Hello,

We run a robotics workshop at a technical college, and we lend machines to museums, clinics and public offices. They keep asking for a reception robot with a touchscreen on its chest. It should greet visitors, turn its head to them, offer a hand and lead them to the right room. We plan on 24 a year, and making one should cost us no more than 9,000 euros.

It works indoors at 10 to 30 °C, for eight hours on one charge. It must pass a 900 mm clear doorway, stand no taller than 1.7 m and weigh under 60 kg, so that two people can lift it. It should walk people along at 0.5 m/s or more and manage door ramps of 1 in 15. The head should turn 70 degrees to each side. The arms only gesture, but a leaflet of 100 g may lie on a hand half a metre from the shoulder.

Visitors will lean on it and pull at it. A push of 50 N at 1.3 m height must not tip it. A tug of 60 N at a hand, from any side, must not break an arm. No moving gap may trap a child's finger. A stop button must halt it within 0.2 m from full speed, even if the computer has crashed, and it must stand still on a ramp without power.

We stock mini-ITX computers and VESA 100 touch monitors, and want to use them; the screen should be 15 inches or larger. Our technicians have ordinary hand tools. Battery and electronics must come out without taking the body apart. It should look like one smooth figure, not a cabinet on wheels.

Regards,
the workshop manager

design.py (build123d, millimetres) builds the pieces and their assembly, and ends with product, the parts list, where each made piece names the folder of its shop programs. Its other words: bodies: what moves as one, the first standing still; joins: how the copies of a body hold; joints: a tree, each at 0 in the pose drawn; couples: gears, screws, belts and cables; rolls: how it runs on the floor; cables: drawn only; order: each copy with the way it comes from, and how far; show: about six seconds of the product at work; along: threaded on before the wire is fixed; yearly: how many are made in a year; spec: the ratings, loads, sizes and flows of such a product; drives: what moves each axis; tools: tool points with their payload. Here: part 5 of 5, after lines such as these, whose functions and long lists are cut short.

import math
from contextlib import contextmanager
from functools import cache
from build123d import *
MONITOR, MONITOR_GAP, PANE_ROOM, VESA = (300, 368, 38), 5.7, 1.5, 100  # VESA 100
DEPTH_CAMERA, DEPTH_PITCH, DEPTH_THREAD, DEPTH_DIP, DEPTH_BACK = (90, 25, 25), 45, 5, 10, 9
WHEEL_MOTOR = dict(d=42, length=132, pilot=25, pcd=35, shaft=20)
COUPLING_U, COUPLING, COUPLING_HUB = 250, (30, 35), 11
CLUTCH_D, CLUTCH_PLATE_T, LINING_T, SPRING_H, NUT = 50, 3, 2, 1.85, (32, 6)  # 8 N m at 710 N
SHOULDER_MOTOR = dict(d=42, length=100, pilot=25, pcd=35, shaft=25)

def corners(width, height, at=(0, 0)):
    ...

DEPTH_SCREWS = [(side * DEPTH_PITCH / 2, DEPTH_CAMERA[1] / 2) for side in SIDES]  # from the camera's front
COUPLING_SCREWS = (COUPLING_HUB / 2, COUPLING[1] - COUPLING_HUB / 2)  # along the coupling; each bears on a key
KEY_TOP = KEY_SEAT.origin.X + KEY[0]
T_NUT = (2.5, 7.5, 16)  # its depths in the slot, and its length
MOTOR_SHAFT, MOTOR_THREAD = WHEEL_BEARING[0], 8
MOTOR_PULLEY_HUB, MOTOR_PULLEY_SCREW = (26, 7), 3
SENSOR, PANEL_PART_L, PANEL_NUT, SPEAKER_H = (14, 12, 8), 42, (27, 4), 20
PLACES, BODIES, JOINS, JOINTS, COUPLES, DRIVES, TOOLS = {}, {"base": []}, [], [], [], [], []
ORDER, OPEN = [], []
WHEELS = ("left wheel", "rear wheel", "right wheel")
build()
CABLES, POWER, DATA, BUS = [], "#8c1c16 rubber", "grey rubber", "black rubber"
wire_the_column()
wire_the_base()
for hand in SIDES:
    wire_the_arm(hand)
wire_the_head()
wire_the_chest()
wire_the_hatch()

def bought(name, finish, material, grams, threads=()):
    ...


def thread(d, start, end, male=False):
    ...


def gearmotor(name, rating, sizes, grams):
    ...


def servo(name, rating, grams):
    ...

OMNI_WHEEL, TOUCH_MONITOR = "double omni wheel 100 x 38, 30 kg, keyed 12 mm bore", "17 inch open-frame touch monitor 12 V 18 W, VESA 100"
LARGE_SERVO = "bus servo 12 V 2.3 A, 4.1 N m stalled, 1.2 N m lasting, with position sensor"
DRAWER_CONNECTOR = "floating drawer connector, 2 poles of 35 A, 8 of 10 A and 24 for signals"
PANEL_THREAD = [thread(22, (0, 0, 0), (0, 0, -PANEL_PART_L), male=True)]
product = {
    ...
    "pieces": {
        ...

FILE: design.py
        **gearmotor("Wheel motor", "DC gear motor 24 V 60 W, 25:1, with encoder and 0.1 N m spring-applied brake of 5 W on its own lead, keyed 12 mm shaft", WHEEL_MOTOR, 880),
        **gearmotor("Shoulder motor", "DC gear motor 24 V 25 W, 150:1, with encoder, keyed 12 mm shaft in ball bearings, 360 N radial at 12 mm", SHOULDER_MOTOR, 620),
        **servo("Elbow servo", LARGE_SERVO, 77),
        **servo("Head servo", LARGE_SERVO, 77),
        **servo("Neck servo", "bus servo 12 V 1.3 A, 1.4 N m stalled, 0.4 N m lasting, with position sensor", 52),
        "Omni wheel hub": bought(OMNI_WHEEL, "aluminium", "aluminium", 170),
        "Omni wheel rollers": bought(OMNI_WHEEL, "black plastic", "polyurethane", 110),
        "Jaw coupling": bought("jaw coupling 30 x 35, keyed bores 12, 7 N m", "aluminium", "aluminium", 50, [thread(4, (COUPLING[0] / 2, 0, z), (KEY_TOP, 0, z)) for z in COUPLING_SCREWS]),
        "Key": bought("parallel key DIN 6885 A 4 x 4 x 25", "steel", "steel", 3),
        "Short key": bought("parallel key DIN 6885 A 4 x 4 x 10", "steel", "steel", 1.2),
        "Axle washer": bought("thick washer DIN 7349, 5.3 x 15 x 2", "zinc steel", "steel", 2.4),
        "Circlip 28": bought("circlip DIN 472 28 x 1.2", "blackened steel", "spring steel", 2),
        "Circlip 37": bought("spiral retaining ring without lugs, for a 37 bore, 3 x 1.5", "blackened steel", "spring steel", 4),
        "Circlip 25": bought("spiral retaining ring without lugs, for a 25 shaft, 2.3 x 1.2", "blackened steel", "spring steel", 2),
        "T-nut": bought("T-slot nut M6 with spring ball, slot 8", "zinc steel", "steel", 7, [thread(6, (0, 0, -T_NUT[0]), (0, 0, -T_NUT[1]))]),

        "Clutch lining": bought("friction lining 50 x 20 x 2", "#6b5a48 plastic", "phenolic", 6),
        "Pulley bush": bought("sintered bronze bush 20 x 25 x 10", "bronze", "bronze", 15),
        "Disc spring": bought("disc spring DIN 2093 C 40 x 20.4 x 1", "blackened steel", "spring steel", 7),
        "Lock nut": bought("self-locking shaft nut KM4, M20 x 1", "steel", "steel", 19, [thread(20, (0, 0, 0), (0, 0, NUT[1]))]),
        "Motor pulley": bought("timing pulley 24-5M-09, keyed bore 12", "aluminium", "aluminium", 38, [thread(4, (MOTOR_PULLEY_HUB[0] / 2, 0, MOTOR_PULLEY_SCREW), (KEY_TOP, 0, MOTOR_PULLEY_SCREW))]),
        "Shoulder belt": bought("timing belt 340-5M-9", "black rubber", "rubber CR", 12),
        "Pan belt": bought("timing belt 320-5M-9", "black rubber", "rubber CR", 11),
        "Buffer": bought("rubber washer 16 x 8.3 x 3", "black rubber", "rubber EPDM", 1),
        "Encoder ring": bought("magnet ring 40 x 20 for an absolute encoder", "dark grey plastic", "aluminium", 20),
        "Read head": bought("absolute magnetic encoder read head 5 V 0.2 W", "black plastic", "PBT-GF30", 5),
        "Motor driver": bought("closed-loop DC motor driver 24 V 8 A, 50 V at most, RS-485", "dark grey paint", "aluminium", 55),
        "Amplifier": bought("stereo amplifier 12 V, 2 x 8 W into 8 ohm", "dark grey paint", "aluminium", 50),
        "Obstacle sensor": bought("flush ultrasonic obstacle sensor 5 V 0.1 W, 80 degree beam, 0.03 to 3 m, RS-485", "black plastic", "ABS", 3),
        "Depth camera": bought("infrared stereo depth camera 5 V 2.5 W, 87 x 58 degrees, 0.2 to 6 m, USB 3", "dark grey paint", "aluminium", 72, [thread(3, (*p, 0), (*p, DEPTH_THREAD)) for p in DEPTH_SCREWS]),
        "Drop sensor": bought("infrared drop sensor 5 V 0.1 W, 2 ms, RS-485", "black plastic", "ABS", 4),
        "Scanner": bought("solid-state laser scanner 5 V 0.4 W, 120 degrees, 0.03 to 0.6 m, 30 ms, RS-485", "black plastic", "ABS", 8),
        "Base socket": bought("socket of a " + DRAWER_CONNECTOR, "black plastic", "PBT-GF30", 55),
        "Mast plug": bought("plug of a " + DRAWER_CONNECTOR, "black plastic", "PBT-GF30", 40),
        "Battery": bought("Li-ion battery pack 25.2 V 35 Ah, 70 cells, with BMS protection, thermistor, 30 A fuse and XT60 socket", "#24508f plastic", "ABS", 4800),
        "Reserve battery": bought("Li-ion battery pack 25.2 V 0.5 Ah with protection and thermistor, in a hard case with two ears", "#24508f plastic", "ABS", 110),
        "Computer": bought("mini-ITX computer 12 V 25 W with heat sink and radio", "#1d5a35 plastic", "FR4", 650),
        "Monitor case": bought(TOUCH_MONITOR, "black paint", "steel", 2900, [thread(4, (*p, -MONITOR[2]), (*p, MOTOR_THREAD - MONITOR[2])) for p in corners(VESA, VESA)]),
        "Monitor glass": bought(TOUCH_MONITOR, "#4a5f9c plastic", "glass", 700),
        "Face display": bought("7 inch LCD display 5 V 3 W", "#1c3fa0 plastic", "glass", 190),
        "Camera": bought("USB camera module 5 V 1 W", "black plastic", "FR4", 6),
        "Microphone": bought("USB microphone board 5 V 0.3 W", "#1d5a35 plastic", "FR4", 5),
        "Speaker": bought("speaker 78 mm, 8 ohm 10 W", "black paint", "steel", 130),
        "Fan": bought("fan 80 x 25, 12 V 1.5 W", "black plastic", "PBT-GF30", 80),
        "Finger guard": bought("wire finger guard 80", "chrome", "steel", 14),
        "Cable bush": bought("nylon cable bush 16", "black plastic", "PA6", 0.3),
        "Stop button": bought("emergency stop button 22 mm, latching, 2 NC, 24 V 3 A", "#c0281e plastic", "PA6", 60, PANEL_THREAD),
        "Main switch": bought("latching main switch 22 mm, 32 V 30 A", "steel", "stainless steel", 45, PANEL_THREAD),
        "Charge socket": bought("charge socket 22 mm, 30 V 5 A, three poles with drive inhibit", "black plastic", "PA6", 25, PANEL_THREAD),
        "Brake release button": bought("guarded push button 22 mm, momentary, 2 NO, 24 V 3 A", "#e0b000 plastic", "PA6", 35, PANEL_THREAD),
        "Panel nut": bought("panel nut M22 x 1", "steel", "brass", 6, [thread(22, (0, 0, 0), (0, 0, PANEL_NUT[1]))]),
    },
    "bodies": BODIES,
    "joins": JOINS,
    "joints": JOINTS,
    "couples": COUPLES,
    "drives": DRIVES,
    "tools": TOOLS,
    "rolls": {"along": [0, -1, 0], "wheels": [[wheel, f"Omni wheel rollers-{2 * k + 1}", f"Omni wheel rollers-{2 * k + 2}"] for k, wheel in enumerate(WHEELS)]},
    # Rails: the battery gives 25.2 V (21 to 29.4), 30 A through its own fuse to the power board and the main switch, on cores of 4 mm2.
    # Charging, 5 A fuse: a diode keeps the socket dead, and the charger's plug grounds a third pole, which holds all relays open.
    # Motors, 25.2 V, 25 A fuse, then two stop relays in series: three wheel drivers (5 A peak each) and two shoulder drivers (2.5 A each), each
    #   on a 7.5 A fuse of its own. A driver feeds its motor and reads its encoder over one cable. A 5 kW suppressor holds the rail under 38 V,
    #   and takes the 9.5 J that the wheels can feed back.
    # Each contact of the stop button opens one stop relay's coil, and the second also those of the precharge and brake relays. The motion board reads
    #   the button and the voltage behind each stop relay. After a reset on the screen it closes the first, charges the drivers through the
    #   precharge relay and a resistor for 0.5 s at most, closes the second, and lifts the brakes. It also reads the battery's voltage.
    # Brakes, 25.2 V, 0.6 A: on leads of their own, through the stop button's first contact and the brake relay, so that either contact drops them
    #   whatever the motors generate. With 2.5 N m at each wheel they stop the robot from 0.6 m/s in 0.14 m, and hold it on a ramp of 1 in 12.
    # Brake release: while its button is held, it lifts the brakes and holds all relays open, and the robot rolls with about 25 N. It is fed
    #   ahead of main switch and stop button, and by the reserve battery (40 minutes) when the main one is flat or out.
    # Servos, 12 V, 5 A fuse, stepped down behind the stop relays: over the motion board to both elbows, pan and tilt, each on a bus cable with
    #   a 2 A resettable fuse; they are limited to their listed peak torques, at 1.7 A an elbow and 0.8 A in neck and head.
    # Logic, 25.2 V, 7.5 A fuse: 12 V 3 A for the computer; 12 V 3 A for monitor, amplifier and fan; 5 V 3 A for the motion board.
    # The motion board commands the drivers, and feeds and reads both shoulder read heads, four obstacle sensors, and on one chain in each lobe three
    #   drop sensors and two scanners. The scanners watch the floor all round, 12 above it and 0.4 m out, and the motors stop within 75 mm.
    #   It allows 0.6 m/s straight ahead, over floor that the depth camera has seen, else 0.3 m/s. A wheel that stalls trips its driver.
    #   By a tilt sensor of its own it caps the speed at 0.4 m/s down any slope over 1 in 30.
    # The computer feeds face display, both cameras and microphone over USB, and passes video, sound and commands on.
    # Each voltage has a kind of plug of its own, and the computer's rail an ATX12V plug, so that no lead fits a socket that would harm it.
    # Each bus plug of the motion board has a TVS array beside it, and each bus is terminated and biased there.
    "cables": CABLES,
    "order": ORDER,
    "show": [
        {"move": {"roll": 300, "left shoulder": -45, "pan": 45}, "seconds": 1.6},
        {"move": {"pan": -10, "right shoulder": 24, "right elbow": 35, "tilt": 12}, "seconds": 1.2},
        {"move": {"right elbow": 18, "tilt": -6}, "seconds": 0.5},
        {"move": {"right elbow": 38, "tilt": 10}, "seconds": 0.5},
        {"move": {"right shoulder": 0, "right elbow": 0, "left shoulder": 20, "left elbow": 45, "pan": 70, "tilt": 0}, "seconds": 1.5},
        {"move": {"roll": 0, "left shoulder": 0, "left elbow": 0, "pan": 0}, "seconds": 1.4},
    ],
    "spec": {"grams": 53000, "volts": 25.2, "watts": 85, "run_hours": 8},
}
